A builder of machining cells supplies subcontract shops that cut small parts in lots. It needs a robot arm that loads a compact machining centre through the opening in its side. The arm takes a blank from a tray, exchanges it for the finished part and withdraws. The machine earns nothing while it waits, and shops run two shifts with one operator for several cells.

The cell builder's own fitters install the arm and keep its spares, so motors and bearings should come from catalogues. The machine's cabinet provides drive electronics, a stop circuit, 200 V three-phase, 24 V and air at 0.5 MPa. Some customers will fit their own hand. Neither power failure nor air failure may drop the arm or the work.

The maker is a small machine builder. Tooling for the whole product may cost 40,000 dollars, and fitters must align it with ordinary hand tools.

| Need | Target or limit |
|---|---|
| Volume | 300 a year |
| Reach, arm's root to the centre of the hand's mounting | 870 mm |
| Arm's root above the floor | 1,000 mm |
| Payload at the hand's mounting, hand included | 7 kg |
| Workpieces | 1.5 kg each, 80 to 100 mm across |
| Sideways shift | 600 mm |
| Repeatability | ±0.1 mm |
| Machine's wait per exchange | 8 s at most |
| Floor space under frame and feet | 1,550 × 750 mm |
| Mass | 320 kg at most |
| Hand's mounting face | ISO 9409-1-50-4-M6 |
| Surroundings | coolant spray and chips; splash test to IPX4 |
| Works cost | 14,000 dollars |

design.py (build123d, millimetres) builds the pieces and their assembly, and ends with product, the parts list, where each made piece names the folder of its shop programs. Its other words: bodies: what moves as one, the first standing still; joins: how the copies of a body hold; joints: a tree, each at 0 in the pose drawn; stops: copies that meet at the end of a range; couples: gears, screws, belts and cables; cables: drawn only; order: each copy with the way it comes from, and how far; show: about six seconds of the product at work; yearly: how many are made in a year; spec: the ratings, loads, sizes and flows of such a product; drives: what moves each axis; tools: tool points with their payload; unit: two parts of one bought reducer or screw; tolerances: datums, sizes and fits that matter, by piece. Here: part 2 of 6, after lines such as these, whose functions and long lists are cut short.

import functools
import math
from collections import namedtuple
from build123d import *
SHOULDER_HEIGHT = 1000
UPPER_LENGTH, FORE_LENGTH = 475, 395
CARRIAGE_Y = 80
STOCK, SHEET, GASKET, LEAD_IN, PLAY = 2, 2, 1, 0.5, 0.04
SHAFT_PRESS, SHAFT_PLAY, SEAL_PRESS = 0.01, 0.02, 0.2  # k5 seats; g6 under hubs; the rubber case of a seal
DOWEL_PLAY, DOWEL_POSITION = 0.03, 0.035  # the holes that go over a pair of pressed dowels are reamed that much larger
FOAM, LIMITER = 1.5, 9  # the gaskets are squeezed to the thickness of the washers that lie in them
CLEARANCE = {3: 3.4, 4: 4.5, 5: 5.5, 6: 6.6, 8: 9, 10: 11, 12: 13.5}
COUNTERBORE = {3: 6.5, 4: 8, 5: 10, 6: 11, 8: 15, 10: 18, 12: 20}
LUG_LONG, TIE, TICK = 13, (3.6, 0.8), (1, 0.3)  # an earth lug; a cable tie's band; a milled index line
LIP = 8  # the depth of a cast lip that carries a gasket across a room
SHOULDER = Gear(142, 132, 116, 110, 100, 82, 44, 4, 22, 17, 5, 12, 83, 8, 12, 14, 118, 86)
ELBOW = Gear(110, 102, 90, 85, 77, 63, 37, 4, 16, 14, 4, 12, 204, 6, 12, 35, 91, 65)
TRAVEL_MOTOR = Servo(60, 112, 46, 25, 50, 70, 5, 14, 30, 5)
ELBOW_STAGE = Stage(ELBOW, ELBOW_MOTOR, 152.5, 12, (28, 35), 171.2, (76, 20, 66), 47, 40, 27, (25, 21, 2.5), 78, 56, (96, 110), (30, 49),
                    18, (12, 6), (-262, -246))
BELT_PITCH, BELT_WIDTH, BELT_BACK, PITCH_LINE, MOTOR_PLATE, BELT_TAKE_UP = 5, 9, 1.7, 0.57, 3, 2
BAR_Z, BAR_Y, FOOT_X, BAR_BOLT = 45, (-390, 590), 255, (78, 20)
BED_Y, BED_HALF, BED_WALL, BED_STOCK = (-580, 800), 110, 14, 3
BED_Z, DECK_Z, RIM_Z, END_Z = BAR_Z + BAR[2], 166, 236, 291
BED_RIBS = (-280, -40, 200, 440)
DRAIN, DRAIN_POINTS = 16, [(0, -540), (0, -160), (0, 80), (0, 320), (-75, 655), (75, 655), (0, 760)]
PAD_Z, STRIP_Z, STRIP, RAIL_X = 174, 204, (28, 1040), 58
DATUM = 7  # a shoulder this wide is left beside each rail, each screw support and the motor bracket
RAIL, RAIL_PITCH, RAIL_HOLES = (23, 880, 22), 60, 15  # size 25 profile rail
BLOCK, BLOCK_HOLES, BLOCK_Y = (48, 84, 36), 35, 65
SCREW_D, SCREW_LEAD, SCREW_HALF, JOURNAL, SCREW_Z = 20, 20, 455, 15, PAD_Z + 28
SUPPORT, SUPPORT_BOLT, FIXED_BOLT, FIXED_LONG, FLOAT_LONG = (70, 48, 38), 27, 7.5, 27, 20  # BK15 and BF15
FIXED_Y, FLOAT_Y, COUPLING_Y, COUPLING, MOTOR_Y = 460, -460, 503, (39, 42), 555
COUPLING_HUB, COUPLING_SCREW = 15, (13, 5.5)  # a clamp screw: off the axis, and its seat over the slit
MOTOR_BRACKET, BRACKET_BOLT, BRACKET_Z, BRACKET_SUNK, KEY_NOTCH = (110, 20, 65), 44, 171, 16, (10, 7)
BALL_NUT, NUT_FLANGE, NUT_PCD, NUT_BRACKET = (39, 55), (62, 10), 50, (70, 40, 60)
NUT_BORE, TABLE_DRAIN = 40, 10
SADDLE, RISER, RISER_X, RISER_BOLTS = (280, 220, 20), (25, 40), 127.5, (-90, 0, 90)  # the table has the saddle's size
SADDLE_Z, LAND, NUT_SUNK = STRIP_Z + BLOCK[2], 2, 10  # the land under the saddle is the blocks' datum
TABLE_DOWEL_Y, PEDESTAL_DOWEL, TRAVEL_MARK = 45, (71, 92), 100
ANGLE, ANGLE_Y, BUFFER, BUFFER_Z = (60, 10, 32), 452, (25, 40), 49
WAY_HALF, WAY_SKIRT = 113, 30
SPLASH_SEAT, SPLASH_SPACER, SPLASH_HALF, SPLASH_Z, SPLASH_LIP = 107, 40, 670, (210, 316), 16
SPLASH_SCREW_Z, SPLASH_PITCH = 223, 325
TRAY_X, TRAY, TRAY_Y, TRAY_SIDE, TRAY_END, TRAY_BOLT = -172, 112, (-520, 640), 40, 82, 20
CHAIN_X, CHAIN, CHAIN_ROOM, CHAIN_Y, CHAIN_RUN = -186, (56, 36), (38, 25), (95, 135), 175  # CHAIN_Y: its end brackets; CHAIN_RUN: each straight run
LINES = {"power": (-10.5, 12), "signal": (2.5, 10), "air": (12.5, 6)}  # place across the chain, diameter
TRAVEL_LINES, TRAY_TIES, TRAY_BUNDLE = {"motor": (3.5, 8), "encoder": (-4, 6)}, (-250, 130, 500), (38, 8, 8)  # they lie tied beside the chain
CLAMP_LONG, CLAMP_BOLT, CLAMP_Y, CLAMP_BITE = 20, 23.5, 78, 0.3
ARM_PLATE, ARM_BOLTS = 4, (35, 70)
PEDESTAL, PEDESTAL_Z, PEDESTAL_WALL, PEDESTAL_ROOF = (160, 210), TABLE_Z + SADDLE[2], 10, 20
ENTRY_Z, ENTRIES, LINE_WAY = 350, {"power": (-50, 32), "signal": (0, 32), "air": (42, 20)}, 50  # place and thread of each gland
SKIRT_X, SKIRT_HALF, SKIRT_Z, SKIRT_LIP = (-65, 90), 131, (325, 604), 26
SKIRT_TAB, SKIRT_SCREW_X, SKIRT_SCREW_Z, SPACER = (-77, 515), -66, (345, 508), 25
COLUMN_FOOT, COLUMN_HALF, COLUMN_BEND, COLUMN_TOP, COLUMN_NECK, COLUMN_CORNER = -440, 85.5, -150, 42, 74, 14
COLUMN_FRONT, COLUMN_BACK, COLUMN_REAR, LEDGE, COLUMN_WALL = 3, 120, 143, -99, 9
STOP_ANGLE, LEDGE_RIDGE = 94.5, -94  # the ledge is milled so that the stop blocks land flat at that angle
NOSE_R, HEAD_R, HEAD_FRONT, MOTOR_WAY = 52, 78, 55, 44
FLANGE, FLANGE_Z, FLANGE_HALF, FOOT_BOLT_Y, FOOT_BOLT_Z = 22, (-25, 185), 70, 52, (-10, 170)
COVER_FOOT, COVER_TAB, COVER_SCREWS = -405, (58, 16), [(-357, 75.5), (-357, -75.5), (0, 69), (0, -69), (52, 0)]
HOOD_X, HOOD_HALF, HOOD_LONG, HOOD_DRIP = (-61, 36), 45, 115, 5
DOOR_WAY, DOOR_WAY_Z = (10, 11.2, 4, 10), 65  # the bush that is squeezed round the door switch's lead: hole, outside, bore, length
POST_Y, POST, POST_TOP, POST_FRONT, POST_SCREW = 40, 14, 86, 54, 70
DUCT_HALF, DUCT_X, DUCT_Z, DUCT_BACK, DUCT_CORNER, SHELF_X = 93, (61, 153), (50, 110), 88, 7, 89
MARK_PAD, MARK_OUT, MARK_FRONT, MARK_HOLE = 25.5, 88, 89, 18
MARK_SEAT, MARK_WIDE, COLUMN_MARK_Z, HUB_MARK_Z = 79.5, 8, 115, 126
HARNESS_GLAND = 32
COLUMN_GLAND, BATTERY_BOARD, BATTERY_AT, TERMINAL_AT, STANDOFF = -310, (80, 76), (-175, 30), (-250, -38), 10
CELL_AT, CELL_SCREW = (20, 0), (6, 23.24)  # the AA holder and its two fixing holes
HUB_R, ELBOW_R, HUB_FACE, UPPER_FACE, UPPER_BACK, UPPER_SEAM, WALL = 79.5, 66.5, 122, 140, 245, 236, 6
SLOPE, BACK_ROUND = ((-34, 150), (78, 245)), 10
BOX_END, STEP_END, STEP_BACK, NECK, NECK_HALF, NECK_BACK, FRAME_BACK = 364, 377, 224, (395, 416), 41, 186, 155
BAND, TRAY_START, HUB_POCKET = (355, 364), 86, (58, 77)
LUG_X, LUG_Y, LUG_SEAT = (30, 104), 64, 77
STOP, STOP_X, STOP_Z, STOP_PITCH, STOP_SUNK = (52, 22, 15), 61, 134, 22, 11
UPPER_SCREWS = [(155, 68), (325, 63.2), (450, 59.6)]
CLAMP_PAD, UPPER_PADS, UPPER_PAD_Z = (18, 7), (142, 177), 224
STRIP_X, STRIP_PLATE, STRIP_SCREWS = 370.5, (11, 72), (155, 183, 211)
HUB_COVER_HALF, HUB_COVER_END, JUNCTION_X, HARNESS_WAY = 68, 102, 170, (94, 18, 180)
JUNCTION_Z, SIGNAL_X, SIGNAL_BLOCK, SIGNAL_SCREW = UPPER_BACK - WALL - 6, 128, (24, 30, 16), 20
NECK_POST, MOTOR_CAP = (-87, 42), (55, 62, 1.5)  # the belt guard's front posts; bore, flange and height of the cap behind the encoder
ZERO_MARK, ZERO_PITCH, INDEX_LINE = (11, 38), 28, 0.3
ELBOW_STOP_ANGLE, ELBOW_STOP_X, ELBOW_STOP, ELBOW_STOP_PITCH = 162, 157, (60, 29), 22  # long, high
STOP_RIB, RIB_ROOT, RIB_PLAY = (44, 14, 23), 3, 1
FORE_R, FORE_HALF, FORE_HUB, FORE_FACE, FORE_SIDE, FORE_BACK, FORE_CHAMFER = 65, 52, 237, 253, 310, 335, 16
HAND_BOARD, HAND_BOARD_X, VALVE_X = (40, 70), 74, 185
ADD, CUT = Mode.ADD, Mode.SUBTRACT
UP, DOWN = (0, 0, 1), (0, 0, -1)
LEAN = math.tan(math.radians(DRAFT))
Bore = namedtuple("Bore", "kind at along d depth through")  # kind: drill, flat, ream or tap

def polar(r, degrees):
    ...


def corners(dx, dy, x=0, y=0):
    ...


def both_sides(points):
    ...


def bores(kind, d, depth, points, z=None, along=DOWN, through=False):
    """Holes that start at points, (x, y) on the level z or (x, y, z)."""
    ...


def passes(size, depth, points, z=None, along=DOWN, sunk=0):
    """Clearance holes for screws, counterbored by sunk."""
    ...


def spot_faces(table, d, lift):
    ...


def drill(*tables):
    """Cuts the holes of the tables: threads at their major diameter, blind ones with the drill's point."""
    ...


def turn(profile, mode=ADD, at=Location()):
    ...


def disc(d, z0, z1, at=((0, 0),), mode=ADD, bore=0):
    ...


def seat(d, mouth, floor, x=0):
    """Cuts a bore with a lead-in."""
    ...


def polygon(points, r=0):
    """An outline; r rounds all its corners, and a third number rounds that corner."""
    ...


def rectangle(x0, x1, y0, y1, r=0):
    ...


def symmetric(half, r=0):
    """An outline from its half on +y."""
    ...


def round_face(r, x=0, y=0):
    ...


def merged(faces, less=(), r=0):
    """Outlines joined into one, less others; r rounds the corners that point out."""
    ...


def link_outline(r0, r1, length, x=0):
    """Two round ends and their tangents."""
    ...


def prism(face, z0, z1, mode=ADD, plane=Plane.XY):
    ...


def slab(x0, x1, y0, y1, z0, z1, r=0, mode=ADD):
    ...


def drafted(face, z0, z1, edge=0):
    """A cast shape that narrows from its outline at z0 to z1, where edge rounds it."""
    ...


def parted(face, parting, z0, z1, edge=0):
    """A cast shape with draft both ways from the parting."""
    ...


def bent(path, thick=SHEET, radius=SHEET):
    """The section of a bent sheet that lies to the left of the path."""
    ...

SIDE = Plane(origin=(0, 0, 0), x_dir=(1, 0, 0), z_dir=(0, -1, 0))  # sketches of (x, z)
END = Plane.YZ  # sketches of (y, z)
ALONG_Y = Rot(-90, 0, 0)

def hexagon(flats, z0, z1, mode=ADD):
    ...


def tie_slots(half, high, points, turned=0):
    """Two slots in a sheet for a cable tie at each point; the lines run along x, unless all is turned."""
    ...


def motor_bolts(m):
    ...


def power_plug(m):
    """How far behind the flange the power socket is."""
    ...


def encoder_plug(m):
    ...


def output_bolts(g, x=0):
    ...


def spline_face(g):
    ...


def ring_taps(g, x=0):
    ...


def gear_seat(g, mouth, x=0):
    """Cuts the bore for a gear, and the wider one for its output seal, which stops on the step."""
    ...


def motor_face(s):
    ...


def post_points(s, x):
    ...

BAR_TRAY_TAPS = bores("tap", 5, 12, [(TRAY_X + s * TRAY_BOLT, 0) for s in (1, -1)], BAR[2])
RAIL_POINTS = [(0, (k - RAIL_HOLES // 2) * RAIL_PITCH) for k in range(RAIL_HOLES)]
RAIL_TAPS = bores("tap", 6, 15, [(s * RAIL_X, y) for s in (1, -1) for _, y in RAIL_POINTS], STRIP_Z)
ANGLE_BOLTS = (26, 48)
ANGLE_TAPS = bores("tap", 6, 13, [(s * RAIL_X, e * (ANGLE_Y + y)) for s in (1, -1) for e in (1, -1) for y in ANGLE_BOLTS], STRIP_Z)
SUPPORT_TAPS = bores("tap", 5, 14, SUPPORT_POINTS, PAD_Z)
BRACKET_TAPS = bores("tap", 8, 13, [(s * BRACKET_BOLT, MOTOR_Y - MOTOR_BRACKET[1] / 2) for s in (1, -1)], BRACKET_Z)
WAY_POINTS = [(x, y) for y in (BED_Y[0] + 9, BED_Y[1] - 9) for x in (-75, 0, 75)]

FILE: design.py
WAY_TAPS = bores("tap", 5, 10, WAY_POINTS, END_Z)
BED_FOOT_TAPS = bores("tap", 12, 23, [p for y in BAR_Y for p in corners(*BAR_BOLT, 0, y)], BED_Z, UP)
MOTOR_LEAD_Y = (MOTOR_Y + power_plug(TRAVEL_MOTOR), MOTOR_Y + encoder_plug(TRAVEL_MOTOR))
MOTOR_LEAD_TAPS = bores("tap", 20, BED_WALL + 1, [(BED_STOCK - BED_HALF, y, SCREW_Z) for y in MOTOR_LEAD_Y], along=(1, 0, 0), through=True)
SPLASH_Y = [k * SPLASH_PITCH for k in range(-2, 3)]
SPLASH_TAPS = [h for s in (1, -1) for h in bores("tap", 6, BED_WALL, [(s * SPLASH_SEAT, TRAVEL_MARK + y, SPLASH_SCREW_Z) for y in SPLASH_Y],
                                                   along=(-s, 0, 0), through=True)]
BED_DRAINS = bores("drill", DRAIN, BED_WALL, DRAIN_POINTS, DECK_Z, through=True)  # what gets past the splash guards runs out into the machine's pan
BED_HOLES = (RAIL_TAPS + ANGLE_TAPS + SUPPORT_TAPS + BRACKET_TAPS + WAY_TAPS + BED_FOOT_TAPS + MOTOR_LEAD_TAPS + BED_DRAINS + SPLASH_TAPS
             + spot_faces(SPLASH_TAPS, 14, 3))
LEAD_SEAT = rectangle(MOTOR_LEAD_Y[0] - 22, MOTOR_LEAD_Y[1] + 22, DECK_Z - 10, SCREW_Z + 20, 10)
# Each pad: the half width of what stands on it, its ends and its height. Its shoulder is on -x; the rails' are on their outer sides.
BED_PADS = [(SUPPORT[0] / 2, FLOAT_Y - FLOAT_LONG - 5, FLOAT_Y + 5, PAD_Z), (SUPPORT[0] / 2, FIXED_Y - 5, FIXED_Y + FIXED_LONG + 5, PAD_Z),
            (MOTOR_BRACKET[0] / 2, MOTOR_Y - MOTOR_BRACKET[1] - 4, MOTOR_Y - 1, BRACKET_Z)]
RAIL_DATUM = RAIL_X + RAIL[0] / 2


def pad_seat(half, y0, y1):
    return rectangle(-half, half + 4, y0 - 8, y1 + 8, 7.5)


def rail_seat(side):
    """The strip's top, less the shoulder beside the rail."""
    inner, outer, end = RAIL_X - STRIP[0] / 2 - 10, RAIL_DATUM + DATUM + 10, STRIP[1] / 2 + 10
    half = [(inner, end, 10), (outer, end, 10), (outer, RAIL[1] / 2, 10), (RAIL_DATUM, RAIL[1] / 2)]
    return symmetric([(side * x, *more) for x, *more in half])


@functools.cache
def bed_casting():
    """A ribbed deck with a skirt below and an oil rim above."""
    (y0, y1), inside, low, top = BED_Y, BED_HALF - BED_WALL, BED_Z - BED_STOCK, END_Z + BED_STOCK
    walls = [y0 + BED_WALL - 6, *BED_RIBS, y1 - BED_WALL + 6]
    with BuildPart() as p:
        add(parted(rectangle(-BED_HALF, BED_HALF, y0, y1, 12), DECK_Z, low, top))
        add(drafted(rectangle(-inside + 1, inside - 1, y0 + 16, y1 - 16, 10), top, DECK_Z, 4), mode=CUT)
        add(drafted(rectangle(-2 * BED_HALF, 2 * BED_HALF, y0 + 30, y1 - 30), top, RIM_Z, 6), mode=CUT)
        for a, b in zip(walls, walls[1:]):
            lugs = [rectangle(s * BAR_BOLT[0] - 14, s * BAR_BOLT[0] + 14, y - 36, y + 36) for s in (1, -1) for y in BAR_Y if a < y < b]
            lugs += [Pos(math.copysign(20, f.center().X), 0) * f for f in lugs]
            add(drafted(merged([rectangle(-inside + 1, inside - 1, a + 6, b - 6)], lugs, 9), low, DECK_Z - BED_WALL, 4), mode=CUT)
        add([drafted(rectangle(*sorted((s * (RAIL_X - STRIP[0] / 2), s * (RAIL_DATUM + DATUM))), -STRIP[1] / 2, STRIP[1] / 2, 5), DECK_Z, STRIP_Z + BED_STOCK)
             for s in (1, -1)])
        deck = p.faces().filter_by(Plane.XY).filter_by_position(Axis.Z, DECK_Z, DECK_Z).sort_by(SortBy.AREA)[-1]
        fillet([edge for root in deck.inner_wires() for edge in root.edges()], 3)
        add([drafted(rectangle(-half - 2 * DATUM, half + 1, y0, y1, 5), DECK_Z, z + BED_STOCK) for half, y0, y1, z in BED_PADS])
    return p.part


def make_bed():
    with BuildPart() as p:
        add(bed_casting())
        split(bisect_by=Plane.XY.offset(BED_Z))
        split(bisect_by=Plane.XY.offset(END_Z), keep=Keep.BOTTOM)
        for *pad, z in BED_PADS:
            prism(pad_seat(*pad), z, z + BED_STOCK, CUT)
        for side in (1, -1):
            prism(rail_seat(side), STRIP_Z, STRIP_Z + BED_STOCK, CUT)
        prism(LEAD_SEAT, -BED_HALF, BED_STOCK - BED_HALF, CUT, END)
        drill(BED_HOLES)
    return p.part


def rail_section(gap=0):
    half, high = RAIL[0] / 2 + gap, RAIL[2] + gap
    side = [(half, 0), (half, 7), (half - 3.5, 10), (half - 3.5, 13), (half, 16), (half, high - 2), (half - 2, high)]
    return polygon([*side, *[(-x, z) for x, z in reversed(side)]])


def make_rail():
    with BuildPart() as p:
        prism(rail_section(), -RAIL[1] / 2, RAIL[1] / 2, plane=SIDE)
        drill(passes(6, RAIL[2], RAIL_POINTS, RAIL[2], sunk=9))
    return p.part


BLOCK_TAPS = bores("tap", 6, 9, corners(BLOCK_HOLES / 2, BLOCK_HOLES / 2), BLOCK[2])


def make_rail_block():
    with BuildPart() as p:
        slab(-BLOCK[0] / 2, BLOCK[0] / 2, -29, 29, 5.5, BLOCK[2])
        slab(-BLOCK[0] / 2 + 1, BLOCK[0] / 2 - 1, -BLOCK[1] / 2, BLOCK[1] / 2, 5.5, BLOCK[2] - 1.5)  # end caps and wipers
        prism(rail_section(0.04), -BLOCK[1], BLOCK[1], CUT, SIDE)
        drill(BLOCK_TAPS)
    return p.part


LOCK_NUT_Y = FIXED_Y + FIXED_LONG + 2


def make_ball_screw():
    """Its ball groove isn't drawn."""
    r, j, tight = SCREW_D / 2, JOURNAL / 2, (JOURNAL + SHAFT_PRESS) / 2
    with BuildPart() as p:
        turn([(0, FLOAT_Y - 16), (tight, FLOAT_Y - 16), (tight, -SCREW_HALF), (r, -SCREW_HALF), (r, SCREW_HALF), (j, SCREW_HALF), (j, LOCK_NUT_Y + 12),
              (6, LOCK_NUT_Y + 12), (6, COUPLING_Y + 18), (0, COUPLING_Y + 18)])
    return p.part


NUT_POINTS = [(s * polar(NUT_PCD / 2, 30)[0], t * polar(NUT_PCD / 2, 30)[1]) for s in (1, -1) for t in (1, -1)]


def make_ball_nut():
    with BuildPart() as p:
        disc(NUT_FLANGE[0], 0, NUT_FLANGE[1])
        slab(-40, 40, -21, 21, 0, NUT_FLANGE[1], mode=Mode.INTERSECT)
        disc(BALL_NUT[0] - PLAY, NUT_FLANGE[1] - BALL_NUT[1], 0)
        disc(SCREW_D + 0.1, -BALL_NUT[1], NUT_FLANGE[1], mode=CUT)
        drill(passes(5, NUT_FLANGE[1], NUT_POINTS, NUT_FLANGE[1]))
    return p.part


def make_support(long, bolts):
    with BuildPart() as p:
        slab(-SUPPORT[0] / 2, SUPPORT[0] / 2, 0, long, 0, SUPPORT[2])
        slab(-20, 20, 0, long, SUPPORT[2], SUPPORT[1])
        turn([(0, 0), (12.05, 0), (12.05, 4), (16, 4), (16, 14), (12.05, 14), (12.05, long), (0, long)], CUT, Pos(0, 0, SCREW_Z - PAD_Z) * ALONG_Y)
        drill(passes(5, SUPPORT[2], [(s * SUPPORT_BOLT, long / 2 + y) for s in (1, -1) for y in bolts], SUPPORT[2]))
    return p.part


def make_support_ring(start, end):
    with BuildPart() as p:
        disc(24, start, end, bore=JOURNAL)
        disc(31.9, 4.03, 13.97, bore=JOURNAL)
    return p.part


COUPLING_SEATS = [(COUPLING_SCREW[0], -COUPLING_SCREW[1], z) for z in (COUPLING_HUB / 2, COUPLING[1] - COUPLING_HUB / 2)]
COUPLING_TAPS = bores("tap", 4, 15, [(x, 0.6, z) for x, _, z in COUPLING_SEATS], along=(0, 1, 0), through=True)


def make_coupling():
    d, long = COUPLING
    with BuildPart() as p:
        disc(d, 0, long)
        for z in (long / 2 - 4, long / 2 + 2):
            disc(d, z, z + 2, mode=CUT, bore=d - 8)  # disc packs
        disc(12, 0, long / 2, mode=CUT)
        disc(TRAVEL_MOTOR.shaft - 0.02, long / 2, long, mode=CUT)
        for z in (0, long - COUPLING_HUB):
            slab(0, d, -0.6, 0.6, z, z + COUPLING_HUB, mode=CUT)  # clamp slits
        drill(COUPLING_TAPS, passes(4, COUPLING_SCREW[1], COUPLING_SEATS, along=(0, 1, 0)),
              bores("flat", COUNTERBORE[4], d / 2, COUPLING_SEATS, along=(0, -1, 0)))
    return p.part


AXIS_OVER_PAD = SCREW_Z - BRACKET_Z
MOTOR_BRACKET_TAPS = bores("tap", 5, MOTOR_BRACKET[1], motor_bolts(TRAVEL_MOTOR), 0, through=True)
MOTOR_BRACKET_TOP = MOTOR_BRACKET[2] - AXIS_OVER_PAD
MOTOR_BRACKET_HOLES = MOTOR_BRACKET_TAPS + passes(8, MOTOR_BRACKET[2], [(s * BRACKET_BOLT, MOTOR_BRACKET_TOP, -MOTOR_BRACKET[1] / 2) for s in (1, -1)],
                                                  along=(0, -1, 0), sunk=BRACKET_SUNK)


def key_notch():
    """Through it a key reaches the coupling's screw on the motor shaft."""
    return rectangle(-COUPLING_SCREW[0] - KEY_NOTCH[0] / 2, -COUPLING_SCREW[0] + KEY_NOTCH[0] / 2, 5, MOTOR_BRACKET_TOP + 6, 3.5)


def make_motor_bracket():
    with BuildPart() as p:
        slab(-MOTOR_BRACKET[0] / 2, MOTOR_BRACKET[0] / 2, -AXIS_OVER_PAD, MOTOR_BRACKET_TOP, -MOTOR_BRACKET[1], 0, 1)
        seat(TRAVEL_MOTOR.pilot, 0, -MOTOR_BRACKET[1])
        prism(key_notch(), -MOTOR_BRACKET[1], KEY_NOTCH[1] - MOTOR_BRACKET[1], CUT)
        drill(MOTOR_BRACKET_HOLES)
    return p.part


NUT_TOP = SADDLE_Z - LAND - SCREW_Z
NUT_BRACKET_POINTS = corners(26, 11)
NUT_TAPS = bores("tap", 5, 12, NUT_POINTS, 0)
NUT_BRACKET_TAPS = bores("tap", 8, 15, [(x, NUT_TOP, y - NUT_BRACKET[1] / 2) for x, y in NUT_BRACKET_POINTS], along=(0, -1, 0))


def make_nut_bracket():
    """The nut floats on its flange screws, 0.25 each way, and the bracket 0.5 under the saddle, until both are run in and tightened."""
    with BuildPart() as p:
        slab(-NUT_BRACKET[0] / 2, NUT_BRACKET[0] / 2, NUT_TOP - NUT_BRACKET[2], NUT_TOP, -NUT_BRACKET[1], 0, 1)
        seat(NUT_BORE, 0, -NUT_BRACKET[1])
        drill(NUT_TAPS, NUT_BRACKET_TAPS)
    return p.part


BLOCK_POINTS = corners(RAIL_X, BLOCK_Y)
RISER_POINTS = [(s * RISER_X, y) for s in (1, -1) for y in RISER_BOLTS]
RISER_TAPS = bores("tap", 10, SADDLE[2], RISER_POINTS, SADDLE[2], through=True)
TABLE_DOWELS = bores("ream", 10, 12, [(s * RISER_X, s * TABLE_DOWEL_Y) for s in (1, -1)], SADDLE[2])
SADDLE_HOLES = (passes(6, SADDLE[2], [p for x, y in BLOCK_POINTS for p in corners(BLOCK_HOLES / 2, BLOCK_HOLES / 2, x, y)], SADDLE[2], sunk=7)
                + passes(8, SADDLE[2] + LAND, NUT_BRACKET_POINTS, SADDLE[2], sunk=NUT_SUNK) + RISER_TAPS + TABLE_DOWELS)
LAND_X = (BLOCK[0] / 2 - RAIL_X, RAIL_X - BLOCK[0] / 2 - 0.5)  # the blocks on -x are pushed against it; the other two find their own place


def carriage_outline():
    return rectangle(-SADDLE[0] / 2, SADDLE[0] / 2, -SADDLE[1] / 2, SADDLE[1] / 2, 6)


def make_saddle():
    with BuildPart() as p:
        prism(carriage_outline(), 0, SADDLE[2])
        slab(*LAND_X, -SADDLE[1] / 2, SADDLE[1] / 2, -LAND, 0)
        drill(SADDLE_HOLES)
    return p.part


RISER_HOLES = passes(10, RISER[1], [(0, y) for y in (*RISER_BOLTS, TABLE_DOWEL_Y)], RISER[1])


def make_riser_bar():
    """Two of them carry the table over the way cover."""
    with BuildPart() as p:
        Box(RISER[0], SADDLE[1], RISER[1], align=(Align.CENTER, Align.CENTER, Align.MIN))
        drill(RISER_HOLES)
    return p.part


ANGLE_HOLES = passes(6, ANGLE[1], [(0, y) for y in ANGLE_BOLTS], ANGLE[1]) + passes(6, ANGLE[1], [(0, 0, BUFFER_Z)], along=(0, 1, 0))


def make_buffer_angle():
    leg, wall, wide = ANGLE
    with BuildPart() as p:
        prism(polygon([(0, 0), (leg, 0), (leg, wall), (wall, wall), (wall, leg), (0, leg)]), -wide / 2, wide / 2, plane=END)
        drill(ANGLE_HOLES)
    return p.part


def make_way_cover():
    with BuildPart() as p:
        prism(bent([(WAY_HALF, SHEET - WAY_SKIRT), (WAY_HALF, SHEET), (-WAY_HALF, SHEET), (-WAY_HALF, SHEET - WAY_SKIRT)]), -BED_Y[1], -BED_Y[0], plane=SIDE)
        drill(passes(5, SHEET, WAY_POINTS, SHEET))
    return p.part


def make_splash_guard():
    """It stands outside the carriage, before the slot under the way cover; its notch is the travel's zero mark."""
    (z0, z1), x = SPLASH_Z, SPLASH_SEAT + SPLASH_SPACER + SHEET
    with BuildPart() as p:
        prism(bent([(x - SPLASH_LIP, z0), (x, z0), (x, z1)]), -SPLASH_HALF, SPLASH_HALF, plane=SIDE)
        prism(polygon([(-2, z1), (0, z1 - 4), (2, z1)]), x - SHEET, x, CUT, END)
        drill(passes(6, SHEET, [(x, y, SPLASH_SCREW_Z) for y in SPLASH_Y], along=(-1, 0, 0)))
    return p.part


# Each line has a socket of its own on the tray's end: place, height, thread, and the line's diameter.
Socket = namedtuple("Socket", "x z thread line")
SOCKETS = {"power": Socket(-24, 26, 25, LINES["power"][1]), "signal": Socket(-34, 62, 20, LINES["signal"][1]), "air": Socket(0, 62, 16, LINES["air"][1]),
           "motor": Socket(24, 26, 20, TRAVEL_LINES["motor"][1]), "encoder": Socket(32, 62, 16, TRAVEL_LINES["encoder"][1])}
SOCKET_BACK, SOCKET_THREAD = 30, 14
TRAY_EARTH = (-44, -440)  # the tray's own earth stud
CHAIN_BOLTS = [(s * CLAMP_BOLT, y) for y in (CLAMP_Y, sum(CHAIN_Y) / 2) for s in (1, -1)]


def make_cable_tray():
    """The trough of the energy chain; its near end is the connector plate."""
    half, (y0, y1) = TRAY / 2, TRAY_Y
    with BuildPart() as p:
        prism(bent([(-half, TRAY_SIDE), (-half, 0), (half, 0), (half, TRAY_SIDE)]), -y1, -y0 - 30, plane=SIDE)
        prism(bent([(y0, TRAY_END), (y0, 0), (y0 + 30, 0)]), -half + 2 * SHEET, half - 2 * SHEET, plane=END)
        drill(passes(5, SHEET, [(h.at.X - TRAY_X, y) for h in BAR_TRAY_TAPS for y in BAR_Y], SHEET),
              passes(4, SHEET, [*[(CHAIN_X - TRAY_X + x, y) for x, y in CHAIN_BOLTS], TRAY_EARTH], SHEET))
        tie_slots(TRAY_BUNDLE[1], SHEET, [(y, -TRAY_BUNDLE[0]) for y in TRAY_TIES], turned=90)
        for s in SOCKETS.values():
            drill(bores("drill", s.thread + 0.4, SHEET, [(s.x, y0, s.z)], along=(0, 1, 0), through=True))
    return p.part


def make_panel_socket(s):
    """It is fitted from behind, with its line; a sealed backshell shuts in the contacts and grips the sheath."""
    d, nose = s.thread, SOCKET_THREAD + 6
    with BuildPart() as p:
        disc(d, 0, SOCKET_THREAD)
        hexagon(d + 2, -4, 0)
        turn([(0, -4), (d / 2 - 1.5, -4), (d / 2 - 1.5, 4 - SOCKET_BACK), (s.line / 2 + 2, -SOCKET_BACK), (0, -SOCKET_BACK)])
        disc(d - 3, SOCKET_THREAD, nose)
        disc(d - 6, 8, nose, mode=CUT)
        slab(d / 2 - 4.5, d / 2 - 2.5, -1, 1, 8, nose)  # key
    return p.part


def make_line_clamp():
    """One half of a split clamp, with its parting at z = 0; it bites a little into the sheaths."""
    with BuildPart() as p:
        slab(-CHAIN[0] / 2, CHAIN[0] / 2, -CLAMP_LONG / 2, CLAMP_LONG / 2, 0, CHAIN[1] / 2, 2)
        for x, d in LINES.values():
            drill(bores("drill", d - CLAMP_BITE, CLAMP_LONG, [(x, -CLAMP_LONG / 2, 0)], along=(0, 1, 0), through=True))
        drill(passes(4, CHAIN[1] / 2, [(s * CLAMP_BOLT, 0) for s in (1, -1)], CHAIN[1] / 2))
    return p.part


def make_chain_bracket():
    """An end link of the energy chain."""
    (wide, high), (inner, room) = CHAIN, CHAIN_ROOM
    with BuildPart() as p:
        slab(-wide / 2, wide / 2, *CHAIN_Y, 0, high, 2)
        prism(rectangle(-inner / 2, inner / 2, (high - room) / 2, (high + room) / 2, 2), -CHAIN_Y[1], -CHAIN_Y[0], CUT, SIDE)
        drill(passes(4, high, CHAIN_BOLTS[2:], high))
    return p.part


def make_cable_arm():
    """It reaches out from the table and tows the chain."""
    x0, x1, y0 = CHAIN_X - CHAIN[0] / 2 - 2, -RISER_X + 12, ARM_BOLTS[0] - 13
    with BuildPart() as p:
        prism(polygon([(x1, y0), (x1, CLAMP_Y + 2), (CHAIN_X + CHAIN[0] / 2 + 12, CLAMP_Y + 2), (CHAIN_X + CHAIN[0] / 2 + 2, CHAIN_Y[1]), (x0, CHAIN_Y[1]),
                       (x0, CLAMP_Y - CLAMP_LONG), (x0 + 60, y0)], 4), 0, ARM_PLATE)
        drill(passes(6, ARM_PLATE, [(-RISER_X, y) for y in ARM_BOLTS], ARM_PLATE), passes(4, ARM_PLATE, [(CHAIN_X + x, y) for x, y in CHAIN_BOLTS], ARM_PLATE))
    return p.part


PEDESTAL_TOP = SHOULDER_HEIGHT + COLUMN_FOOT
FOOT_POINTS = [(y, z - CARRIAGE_Y) for y in (FOOT_BOLT_Y, -FOOT_BOLT_Y) for z in FOOT_BOLT_Z]
DOWEL_POINTS = [(0, z - CARRIAGE_Y) for z in FOOT_BOLT_Z]
COLUMN_TAPS = bores("tap", 12, 24, FOOT_POINTS, PEDESTAL_TOP)
COLUMN_DOWELS = bores("ream", 10, 12, DOWEL_POINTS, PEDESTAL_TOP)
PEDESTAL_TAPS = bores("tap", 12, 24, FOOT_POINTS, PEDESTAL_Z, UP)
TABLE_SUNK = 11
PEDESTAL_DOWELS = bores("ream", 8, 10, [(s * PEDESTAL_DOWEL[0], s * PEDESTAL_DOWEL[1]) for s in (1, -1)], PEDESTAL_Z, UP)
TABLE_SLIP_HOLES = bores("ream", 8 + DOWEL_PLAY, 11, [tuple(h.at)[:2] for h in PEDESTAL_DOWELS], SADDLE[2])
ARM_TAPS = bores("tap", 6, 12, [(-RISER_X, y) for y in ARM_BOLTS], SADDLE[2])
TABLE_HOLES = (passes(10, SADDLE[2], RISER_POINTS, SADDLE[2], sunk=TABLE_SUNK) + passes(12, SADDLE[2], FOOT_POINTS, 0, UP, TABLE_SUNK) + ARM_TAPS
               + [h._replace(depth=SADDLE[2], through=True) for h in TABLE_DOWELS]
               + TABLE_SLIP_HOLES
               + bores("drill", TABLE_DRAIN, SADDLE[2], [(0, 0)], SADDLE[2], through=True))  # it drains the pedestal onto the way cover
TABLE_TICK = ((SADDLE[0] / 2 - 6, TRAVEL_MARK), (SADDLE[0] / 2 + 1, TRAVEL_MARK))
SKIRT_SEAT = SKIRT_HALF - SHEET - SPACER
SKIRT_TAPS = [h for s in (1, -1) for h in bores("tap", 5, 9, [(SKIRT_SCREW_X, s * SKIRT_SEAT, z) for z in SKIRT_SCREW_Z], along=(0, -s, 0))]
ENTRY_SEAT = PEDESTAL[0] / 2 + 1.5
ENTRY_TAPS = [Bore("tap", Vector(-ENTRY_SEAT, y, ENTRY_Z), Vector(1, 0, 0), thread, 12, True) for y, thread in ENTRIES.values()]
PEDESTAL_HOLES = (COLUMN_TAPS + COLUMN_DOWELS + PEDESTAL_TAPS + PEDESTAL_DOWELS + SKIRT_TAPS + spot_faces(SKIRT_TAPS, 12, 6) + ENTRY_TAPS
                  + [face for h in ENTRY_TAPS for face in spot_faces([h], h.d + 12, 3)])
LINE_WAY_Y = 75 - CARRIAGE_Y


def tick(ends, z0, z1):
    """Cuts an index line."""
    (x0, y), (x1, _) = ends
    prism(link_outline(TICK[0] / 2, TICK[0] / 2, x1 - x0, x0).moved(Pos(0, y)), z0, z1, CUT)


def make_table():
    with BuildPart() as p:
        prism(carriage_outline(), 0, SADDLE[2])
        tick(TABLE_TICK, SADDLE[2] - TICK[1], SADDLE[2])
        drill(TABLE_HOLES)
    return p.part


def pedestal_outline(inset=0):
    x, y = (size / 2 + (PEDESTAL_TOP - PEDESTAL_Z + 2 * STOCK) * LEAN - inset for size in PEDESTAL)
    return rectangle(-x, x, -y, y, 13)


def pedestal_body():
    return drafted(pedestal_outline(), PEDESTAL_Z - STOCK, PEDESTAL_TOP + STOCK, 4)

def pedestal_core():
    """The room between four corner bosses, and the way for the lines through the roof."""
    bosses = [rectangle(*sorted((x - math.copysign(11, x), 3 * x)), *sorted((y - math.copysign(11, y), 3 * y)), 11) for x, y in FOOT_POINTS]
    room = drafted(merged([pedestal_outline(PEDESTAL_WALL)], bosses, 9.5), PEDESTAL_Z - STOCK, PEDESTAL_TOP - PEDESTAL_ROOF, 3)
    return room + drafted(round_face(LINE_WAY / 2, 0, LINE_WAY_Y), PEDESTAL_TOP - PEDESTAL_ROOF - 1, PEDESTAL_TOP + 20)


def pedestal_casting():
    return pedestal_body() - pedestal_core()


def make_pedestal():
    with BuildPart() as p:
        add(pedestal_casting())
        split(bisect_by=Plane.XY.offset(PEDESTAL_Z))
        split(bisect_by=Plane.XY.offset(PEDESTAL_TOP), keep=Keep.BOTTOM)
        drill(PEDESTAL_HOLES)
    return p.part


SKIRT_LIP_END, SKIRT_NOTCHES = SKIRT_X[1] - 10, (-17, -3)


def make_carriage_skirt():
    """Three sides and two lips; it is open away from the machine."""
    (x0, x1), (z0, z1), half, (tab, tab_top) = SKIRT_X, SKIRT_Z, SKIRT_HALF, SKIRT_TAB
    with BuildPart() as p:
        prism(bent([(tab, -half), (x1, -half), (x1, half), (tab, half)]), z0, z1 - 2 * SHEET)
        prism(polygon([(tab - 1, tab_top), (x0, tab_top, 10), (x0, z1), (tab - 1, z1)]), -half - 1, half + 1, CUT, SIDE)
        prism(bent([(half, z1 - 3 * SHEET), (half, z1), (half - SKIRT_LIP, z1)]), x0, SKIRT_LIP_END, plane=END)
        prism(bent([(SKIRT_LIP - half, z1), (-half, z1), (-half, z1 - 3 * SHEET)]), x0, SKIRT_LIP_END, plane=END)
        for x in SKIRT_NOTCHES:
            slab(x - 3, x + 3, SKIRT_LIP - half - 12, SKIRT_LIP - half + 1, z1 - SHEET, z1, mode=CUT)
        drill([Bore("drill", h.at - h.along * (SPACER + SHEET), h.along, CLEARANCE[5], SHEET, True) for h in SKIRT_TAPS])
    return p.part


# ================================================================ Column
COLUMN_PARTING = COLUMN_BACK + STOCK
COLUMN_SPREAD = (COLUMN_PARTING - COLUMN_FRONT) * LEAN


def column_outline(grow, foot):
    """Straight sides that sweep in to the shoulders."""
    half, neck, top = COLUMN_HALF + grow, COLUMN_NECK + grow, COLUMN_TOP + grow
    with BuildSketch(mode=Mode.PRIVATE) as s:
        with BuildLine():
            Line((foot, -half), (foot, half))
            for side in (1, -1):
                Line((foot, side * half), (COLUMN_BEND, side * half))
                TangentArc((COLUMN_BEND, side * half), (top, side * neck), tangent=(1, 0))
            Line((top, -neck), (top, neck))
        make_face()
        fillet(s.vertices().group_by(Axis.X)[-1], max(COLUMN_CORNER + grow, 6))
    face = s.face()
    return face if face.normal_at().Z > 0 else -face


COLUMN_FLOOR = (COLUMN_BACK - 10, COLUMN_REAR - 12)
COVER_TAPS = bores("tap", 5, 10, COVER_SCREWS, COLUMN_FRONT, UP)
POST_TAPS = bores("tap", 5, 10, both_sides([(POST_SCREW, POST_Y)]), POST_FRONT, UP)
BATTERY_TAPS = bores("tap", 3, 6.5, corners(BATTERY_BOARD[0] / 2 - 4, BATTERY_BOARD[1] / 2 - 4, *BATTERY_AT), COLUMN_FLOOR[1], UP)
TERMINAL_TAPS = bores("tap", 4, 7.5, [(TERMINAL_AT[0], TERMINAL_AT[1] + s * 24) for s in (1, -1)], COLUMN_FLOOR[1], UP)
COLUMN_EARTH = bores("tap", 4, 7.5, [(TERMINAL_AT[0] - 55, TERMINAL_AT[1] - 14)], COLUMN_FLOOR[1], UP)
COLUMN_GLAND_TAP = bores("tap", HARNESS_GLAND, COLUMN_REAR - STOCK - COLUMN_FLOOR[1], [(COLUMN_GLAND, 0)], COLUMN_REAR - STOCK, through=True)
FOOT_SEAT = COLUMN_FOOT + FLANGE - 2
FOOT_HOLES = bores("drill", CLEARANCE[12], FLANGE, [(COLUMN_FOOT, y, z + CARRIAGE_Y) for y, z in FOOT_POINTS], along=(1, 0, 0), through=True)
FOOT_SLIP_HOLES = bores("ream", 10 + DOWEL_PLAY, 13, [(COLUMN_FOOT, y, z + CARRIAGE_Y) for y, z in DOWEL_POINTS], along=(1, 0, 0))
FOOT_WAY = Bore("drill", Vector(COLUMN_FOOT, 0, LINE_WAY_Y + CARRIAGE_Y), Vector(1, 0, 0), 45, FLANGE + 6, True)
COLUMN_MARK_TAPS, HUB_MARK_TAPS = (bores("tap", 3, 5, [(s * ZERO_PITCH / 2, MARK_SEAT, z) for s in (1, -1)], along=(0, -1, 0))
                                   for z in (COLUMN_MARK_Z, HUB_MARK_Z))
COLUMN_HOLES = (COVER_TAPS + POST_TAPS + ring_taps(SHOULDER) + COLUMN_MARK_TAPS
                + BATTERY_TAPS + TERMINAL_TAPS + COLUMN_EARTH + COLUMN_GLAND_TAP + spot_faces(COLUMN_GLAND_TAP, HARNESS_GLAND + 12, STOCK) + FOOT_HOLES
                + FOOT_SLIP_HOLES
                + [h for s in (1, -1) for h in bores("tap", 5, 7, [(x, s * MARK_OUT, MARK_FRONT + 7) for x in (MARK_HOLE, -MARK_HOLE)], along=(0, -s, 0))]
                + bores("drill", DOOR_WAY[0], HEAD_R - MOTOR_WAY + 4, [(HEAD_R + 1, 0, DOOR_WAY_Z)], along=(-1, 0, 0), through=True))


def ledge_edge(stock=0, half=110):
    """The ledge from side to side: each slope lies where a stop block's face does at STOP_ANGLE."""
    slant, face = math.radians(STOP_ANGLE - 90), LUG_SEAT + STOP[2]
    x_at = lambda y: -face / math.cos(slant) - y * math.tan(slant)
    ridge = (x_at(0) - LEDGE_RIDGE) / math.tan(slant)
    return [(x_at(y) + stock, s * y) for s, y in ((-1, half), (-1, ridge), (1, ridge), (1, half))]


def column_mark_seat():
    return rectangle(-MARK_PAD - 6, MARK_PAD + 6, MARK_FRONT + 16, COLUMN_BACK + 10, 5.5)


@functools.cache
def column_body():
    z, front, foot, spread = COLUMN_PARTING, COLUMN_FRONT - STOCK, COLUMN_FOOT - 4, COLUMN_SPREAD
    half, tab = COLUMN_HALF + spread, rectangle(MOTOR_WAY - 4, COVER_TAB[0] + spread + 1, -8 - spread, 8 + spread, 7)
    with BuildPart() as p:
        add([drafted(column_outline(spread, foot), z, front), drafted(round_face(NOSE_R + spread), z, front), drafted(tab, z, front),
             drafted(round_face(HEAD_R + 1), z, HEAD_FRONT, 3)])
        add(drafted(polygon([*ledge_edge(STOCK + 0.5, half), (foot, half), (foot, -half)]), z, COLUMN_REAR))
        add([drafted(rectangle(foot, FOOT_SEAT + 4, -FLANGE_HALF, FLANGE_HALF), z, end) for end in FLANGE_Z])
        for s in (1, -1):
            add(drafted(rectangle(COLUMN_TOP - 8, POST_TOP + 1, s * POST_Y - POST / 2 - 1, s * POST_Y + POST / 2 + 1, 3), z, POST_FRONT - STOCK))
            add(drafted(rectangle(-MARK_PAD, MARK_PAD, *sorted((s * 72, s * (MARK_OUT + STOCK))), 2), z, MARK_FRONT))
    return p.part


COLUMN_SILL = COVER_FOOT + COLUMN_WALL


def column_room():
    return merged([column_outline(-COLUMN_WALL, FOOT_SEAT + 4), round_face(MOTOR_WAY)], [round_face(8, *p) for p in COVER_SCREWS[:4]], 6)


@functools.cache
def column_core():
    """A tray that is open to the front above a sill, and the shoulder gear's seat in its head."""
    with BuildPart() as p:
        add(drafted(column_room(), COLUMN_FRONT - STOCK, COLUMN_FLOOR[1], 3))
        add(drafted(rectangle(COLUMN_FOOT, COLUMN_SILL, -90, 90), COLUMN_FRONT + LIP, COLUMN_FRONT - STOCK), mode=CUT)
        add(drafted(merged([round_face(HEAD_R + 3), rectangle(-40, 99, -99, 99)]), COLUMN_REAR, HEAD_FRONT), mode=CUT)
        add(drafted(rectangle(LEDGE - 12, 70, -90, 90), COLUMN_REAR, COLUMN_FLOOR[0], 3), mode=CUT)
        add(drafted(round_face(MOTOR_WAY - 1), SHOULDER.z, HEAD_FRONT - 1))
        add(drafted(round_face(SHOULDER.od / 2 - STOCK), COLUMN_PARTING, SHOULDER.z - SHOULDER.plate + STOCK))
    return p.part


def column_casting():
    return column_body() - column_core()


COLUMN_FACED = polygon([*ledge_edge(), (120, 110), (120, -110)])
POST_FACED = rectangle(DUCT_X[0] - 1, 110, -70, 70)


def make_column():
    with BuildPart() as p:
        add(column_casting())
        split(bisect_by=Plane.YZ.offset(COLUMN_FOOT))
        slab(FOOT_SEAT, 100, -100, 100, FLANGE_Z[0], COLUMN_FRONT, mode=CUT)
        slab(FOOT_SEAT, FOOT_SEAT + 20, -100, 100, COLUMN_REAR + STOCK, FLANGE_Z[1], mode=CUT)
        prism(COLUMN_FACED, COLUMN_BACK, COLUMN_REAR, CUT)
        prism(POST_FACED, POST_FRONT - STOCK - 1, POST_FRONT, CUT)
        for s in (1, -1):
            slab(-40, 40, *sorted((s * MARK_OUT, s * 100)), MARK_FRONT - 1, COLUMN_BACK, mode=CUT)
        prism(column_mark_seat(), -100, -MARK_SEAT, CUT, SIDE)
        gear_seat(SHOULDER, COLUMN_BACK)
        drill(COLUMN_HOLES, [FOOT_WAY])
    return p.part


HOOD_FLOOR_X = HOOD_X[0] + HOOD_DRIP


def column_cover_outline():
    return merged([column_outline(-0.5, COVER_FOOT), round_face(NOSE_R - 0.5), rectangle(0, COVER_TAB[0], -COVER_TAB[1] / 2, COVER_TAB[1] / 2, 4)])


def make_column_cover():
    with BuildPart() as p:
        prism(column_cover_outline(), 0, SHEET)
        slab(HOOD_FLOOR_X + 4, HOOD_X[1] - 4, -HOOD_HALF + 6, HOOD_HALF - 6, 0, SHEET, 5, CUT)  # the motor and its leads pass here
        drill(passes(5, SHEET, COVER_SCREWS, SHEET))
    return p.part


def make_column_gasket():
    with BuildPart() as p:
        prism(column_cover_outline(), 0, FOAM)
        prism(merged([column_room()], [rectangle(COLUMN_FOOT, COLUMN_SILL, -90, 90)]), 0, FOAM, CUT)
        disc(LIMITER, 0, FOAM, COVER_SCREWS, CUT)
    return p.part


def make_motor_hood():
    """Its sides hang below its floor as drip edges. The motor's heat goes through its flange into the column."""
    (x0, x1), half, end = HOOD_X, HOOD_HALF, -HOOD_LONG
    with BuildPart() as p:
        prism(bent([(x0, -half), (x1, -half), (x1, half), (x0, half)]), end + 2 * SHEET, 0)
        prism(bent([(HOOD_FLOOR_X, end), (x1, end), (x1, end + 3 * SHEET)]), 2 * SHEET - half, half - 2 * SHEET, plane=SIDE)
        for s in (1, -1):
            slab(x0, x1 - 2 * SHEET - 1, *sorted((s * half, s * (half - SHEET))), end, end + 2 * SHEET)
        slab(HOOD_FLOOR_X, x1 - 2 * SHEET - 1, SHEET + 0.8 - half, half - SHEET - 0.8, end, end + SHEET)
    return p.part


def make_hood_floor():
    with BuildPart() as p:
        slab(0, HOOD_LONG - SHEET, SHEET - HOOD_HALF, HOOD_HALF - SHEET, 0, SHEET)
    return p.part


SHELF_BOLTS = [(SHELF_X + 11, y) for y in (-82, 82)]
SWITCH_Y, SWITCH_BOLT, SWITCH_Z, GROMMET = 69, 15, 76, (6, 10, 13)


def make_duct():
    (x0, x1), (z0, z1), c = DUCT_X, DUCT_Z, DUCT_CORNER
    with BuildPart() as p:
        prism(bent([(x0, z0), (x1, z0), (x1, z1), (DUCT_BACK, z1)]), -DUCT_HALF, DUCT_HALF, plane=SIDE)
        for s in (1, -1):
            for x, z in ((x0, z0), (DUCT_BACK, z1 - SHEET)):
                prism(polygon([(x, s * DUCT_HALF), (x + c, s * DUCT_HALF), (x, s * (DUCT_HALF - c))]), z, z + SHEET, CUT)
            slab(x0, POST_SCREW, s * POST_Y - CLEARANCE[5] / 2, s * POST_Y + CLEARANCE[5] / 2, z0, z0 + SHEET, mode=CUT)  # open slots
        drill(passes(5, SHEET, both_sides([(POST_SCREW, POST_Y)]), z0, UP), passes(4, SHEET, SHELF_BOLTS, z1))
    return p.part


def make_duct_shelf():
    z0, z1 = POST_FRONT - SHEET, DUCT_Z[1] - SHEET
    with BuildPart() as p:
        prism(bent([(DUCT_X[0] + 1, z0), (SHELF_X + SHEET, z0), (SHELF_X + SHEET, z1 - SHEET), (SHELF_X + 18, z1 - SHEET)]), 1 - DUCT_HALF, DUCT_HALF - 1,
              plane=SIDE)
        for s in (1, -1):
            prism(polygon([(DUCT_X[0], s * DUCT_HALF), (DUCT_X[0] + 12, s * DUCT_HALF), (DUCT_X[0], s * (DUCT_HALF - 12))]), z0, z0 + SHEET, CUT)
        drill(passes(5, SHEET, both_sides([(POST_SCREW, POST_Y)]), z0, UP), passes(4, SHEET, SHELF_BOLTS, z1))
        drill(passes(4, SHEET, [(SHELF_X, SWITCH_Y + s * SWITCH_BOLT, SWITCH_Z) for s in (1, -1)], along=(1, 0, 0)),
              bores("drill", GROMMET[1], SHEET, [(SHELF_X, 0, DOOR_WAY_Z)], along=(1, 0, 0), through=True))
    return p.part


def make_grommet():
    bore, groove, rim = GROMMET
    with BuildPart() as p:
        disc(rim, -2, SHEET + 2, bore=bore)
        disc(rim, 0, SHEET, mode=CUT, bore=groove)
    return p.part


def make_door_lead_bush():
    hole, outside, bore, long = DOOR_WAY
    with BuildPart() as p:
        turn([(bore / 2, -long), (hole / 2 - LEAD_IN, -long), (outside / 2, 3 - long), (outside / 2, 0), (outside / 2 + 1.5, 0), (outside / 2 + 1.5, 2),
              (bore / 2, 2)])
    return p.part


SWITCH_TAPS = bores("tap", 4, 8, [(0, s * SWITCH_BOLT) for s in (1, -1)], 0, UP)


def make_door_switch():
    """A limit switch with an indicator lamp."""
    with BuildPart() as p:
        prism(symmetric([(0, 12), (12, 12), (22, 7)], 1.5), -21, 21, plane=Plane((0, 0, 0), x_dir=(0, 0, 1), z_dir=(0, 1, 0)))
        turn([(0, 22), (5, 22), (5, 33), (3.5, 33), (3.5, 38), (2, 40), (0, 40)], at=Pos(0, 6))
        drill(SWITCH_TAPS)
    return p.part


def bare_board(size):
    slab(-size[0] / 2, size[0] / 2, -size[1] / 2, size[1] / 2, 0, 1.6)
    disc(3.2, 0, 1.6, corners(size[0] / 2 - 4, size[1] / 2 - 4), CUT)


def make_battery_board():
    with BuildPart() as p:
        bare_board(BATTERY_BOARD)
        disc(2.64, 0, 1.6, [(CELL_AT[0] + s * CELL_SCREW[0], CELL_AT[1] + s * CELL_SCREW[1]) for s in (1, -1)], CUT)
    return p.part


def make_hand_board():
    with BuildPart() as p:
        bare_board(HAND_BOARD)
    return p.part


def make_plug_block():
    """A screw-down block of keyed plugs, where the power line branches."""
    with BuildPart() as p:
        slab(-8, 8, -29, 29, 0, 4, 2)
        slab(-14, 14, -19, 19, 0, 24, 2)
        drill(passes(4, 4, [(0, 24), (0, -24)], 4))
    return p.part


def make_signal_block():
    """The signal line branches here, in a metal shell that carries its screen on."""
    wide, long, high = SIGNAL_BLOCK
    with BuildPart() as p:
        slab(-8, 8, -SIGNAL_SCREW - 5, SIGNAL_SCREW + 5, 0, 4, 2)
        slab(-wide / 2, wide / 2, -long / 2, long / 2, 0, high, 2)
        drill(passes(4, 4, [(0, SIGNAL_SCREW), (0, -SIGNAL_SCREW)], 4))
    return p.part


# ================================================================ Upper arm
UPPER_PARTING = UPPER_FACE - STOCK
TAPER = (HUB_R - ELBOW_R) / UPPER_LENGTH


def upper_outline(inset=0):
    return link_outline(HUB_R - inset, ELBOW_R - inset, UPPER_LENGTH)


def upper_wall(x, z, side):
    """The plane of the side wall at that place, facing out."""
    level = math.sqrt(1 - TAPER**2)
    y = (HUB_R - (z - UPPER_PARTING) * LEAN - TAPER * x) / level
    return Plane((x, side * y, z), x_dir=(level, -side * TAPER, 0), z_dir=(TAPER, side * level, LEAN))


def taps_on(planes, size, depth, through=False):
    return [Bore("tap", p.origin, -p.z_dir, size, depth, through) for p in planes]


SLOPE_WAY = (Vector(SLOPE[1][0], 0, SLOPE[1][1]) - Vector(SLOPE[0][0], 0, SLOPE[0][1])).normalized()


def on_slope(x, y):
    return Plane((x, y, SLOPE[0][1] + (x - SLOPE[0][0]) * SLOPE_WAY.Z / SLOPE_WAY.X), x_dir=SLOPE_WAY, z_dir=(-SLOPE_WAY.Z, 0, SLOPE_WAY.X))


UPPER_TAPS = bores("tap", 5, 9, both_sides(UPPER_SCREWS), UPPER_FACE, UP)
STOP_TAPS = [h for s in (1, -1) for h in bores("tap", 4, 9, [(STOP_X + k * STOP_PITCH / 2, s * LUG_SEAT, STOP_Z) for k in (1, -1)], along=(0, -s, 0))]
HUB_COVER_TAPS = (bores("tap", 4, 8, both_sides([(-54, 34)]), SLOPE[0][1]) + taps_on([on_slope(x, y) for x, y in both_sides([(8, 63), (60, 63)])], 4, 8))
PAD_PLANES = [upper_wall(x, UPPER_PAD_Z, s) for s in (1, -1) for x in UPPER_PADS]
PAD_TAPS = taps_on(PAD_PLANES, 4, WALL + 1, True)
STRIP_TAPS = taps_on([upper_wall(STRIP_X, z, 1) for z in STRIP_SCREWS], 3, 7)
ELBOW_POSTS = bores("tap", 5, 11, post_points(ELBOW_STAGE, UPPER_LENGTH), motor_face(ELBOW_STAGE), UP)
NECK_POSTS = bores("tap", 5, 11, both_sides([(UPPER_LENGTH + NECK_POST[0], NECK_POST[1])]), motor_face(ELBOW_STAGE) - MOTOR_PLATE, UP)
JUNCTION_TAPS = bores("tap", 4, 8, both_sides([(JUNCTION_X, 24), (SIGNAL_X, SIGNAL_SCREW)]), JUNCTION_Z, UP)
UPPER_EARTH = bores("tap", 4, 7.5, [(JUNCTION_X - 7, -38)], JUNCTION_Z, UP)
ELBOW_MOTOR_X, RIB_TOP = UPPER_LENGTH - ELBOW_STAGE.centres, UPPER_BACK + STOP_RIB[2]
RIB_TAPS = bores("tap", 5, 12, [(ELBOW_STOP_X + k * ELBOW_STOP_PITCH / 2, 0) for k in (1, -1)], RIB_TOP)
# Behind this plug the wave generator's screw is reached, so that the motor comes off with the arm in place; grease goes in here too
HUB_PLUG = (bores("tap", 20, SHOULDER.hub + STOCK, [(0, 0)], spline_face(SHOULDER), UP, True)
            + bores("flat", 26, STOCK + 1, [(0, 0)], spline_face(SHOULDER) + SHOULDER.hub + STOCK + 1))


def mark_taps(r, x, z, side):
    """Two screws of a zero mark, on the side of a drum."""
    turns = [90 * side + k * math.degrees(ZERO_PITCH / 2 / FORE_R) for k in (1, -1)]
    return [Bore("tap", Vector(x + polar(r, a)[0], polar(r, a)[1], z), -Vector(polar(1, a)), 3, 5, False) for a in turns]


def hub_holes(g):
    """The screws into a gear's output pass here; their seats are spot-faced from behind."""
    return passes(g.screw, g.hub, output_bolts(g), spline_face(g), UP) + bores("flat", COUNTERBORE[g.screw], STOCK + 1, output_bolts(g),
                                                                               spline_face(g) + g.hub + STOCK + 1)


UPPER_MARK_Z, FORE_MARK_Z, WRIST_MARK_Z = 229.5, 244.5, 366
# The elbow has a pair of marks on each side, which meet when it is straight
UPPER_MARK_TAPS = [h for side in (1, -1) for h in mark_taps(FORE_R, UPPER_LENGTH, UPPER_MARK_Z, side)]
UPPER_HOLES = (UPPER_TAPS + STOP_TAPS + HUB_COVER_TAPS + PAD_TAPS + STRIP_TAPS + ELBOW_POSTS + JUNCTION_TAPS + UPPER_MARK_TAPS + ring_taps(ELBOW, UPPER_LENGTH)
               + hub_holes(SHOULDER) + HUB_PLUG + UPPER_EARTH + NECK_POSTS + RIB_TAPS + HUB_MARK_TAPS
               + [h for s in (1, -1) for h in bores("tap", 5, 8, [(x, s * (MARK_OUT - 2), 136) for x in (MARK_HOLE, -MARK_HOLE)], along=(0, -s, 0))])


def upper_skin():
    """The link's body: a box with a rounded back that slopes to the hub, a neck and the elbow drum."""
    (x0, z0), (x1, z1), far, top = *SLOPE, UPPER_LENGTH + 90, UPPER_BACK + 5
    with BuildPart() as p:
        add(drafted(upper_outline(), UPPER_PARTING, top))
        prism(polygon([(-90, z0), (x0, z0, 3), (x1, z1, 12), (far, z1), (far, top + 1), (-90, top + 1)]), -90, 90, CUT, SIDE)
        fillet([e for e in p.edges() if e.bounding_box().min.Z > z0 - 0.1 and e.bounding_box().size.X > 0.5], BACK_ROUND)
        steps = [(BOX_END - 0.5, top), (BOX_END, STEP_BACK, 3), (STEP_END, STEP_BACK, 2), (STEP_END + 0.7, NECK_BACK, 3), (far, NECK_BACK), (far, top)]
        prism(polygon(steps), -90, 90, CUT, SIDE)
        for s in (1, -1):
            add(drafted(polygon([(NECK[0] - 12, s * 82), (NECK[1], s * (NECK_HALF - 0.5), 6), (far, s * (NECK_HALF - 0.5)), (far, s * 82)]), NECK_BACK + 1,
                        FRAME_BACK), mode=CUT)
        add(drafted(round_face(ELBOW_R, UPPER_LENGTH), UPPER_PARTING, UPPER_SEAM + STOCK))
    return p.part


def upper_room(screws):
    bosses = [round_face(6.5, *p) for p in both_sides(screws)]
    return merged([upper_outline(WALL) & rectangle(TRAY_START, BOX_END - WALL - 1, -90, 90)], bosses, 5)


def neck_room():
    half = NECK_HALF - WALL
    return merged([symmetric([(BOX_END - 30, 56), (NECK[0] - 4, 56), (NECK[1] - 3, half), (UPPER_LENGTH, half)]),
                   round_face(ELBOW.od / 2 + 1, UPPER_LENGTH)], r=6)


def rib_outline(grow=0):
    long, wide = STOP_RIB[0] / 2 + grow, STOP_RIB[1] / 2 + grow
    return rectangle(-long, long, -wide, wide, 4.5 + grow)


def stop_rib():
    """With the fillet at its root, on a piece of the back wall."""
    with BuildPart() as p:
        prism(rib_outline(2 * RIB_ROOT), -1, 0)
        add(drafted(rib_outline(), 0, STOP_RIB[2] + STOCK))
        fillet(p.faces().filter_by(Plane.XY).filter_by_position(Axis.Z, 0, 0)[0].inner_wires()[0].edges(), RIB_ROOT)
    return p.part


def beside_lugs(grow):
    """What the stop lugs take from the cover's corners, grown."""
    return [rectangle(0, LUG_X[1] + grow, *sorted((s * (LUG_Y - grow), s * 120))) for s in (1, -1)]
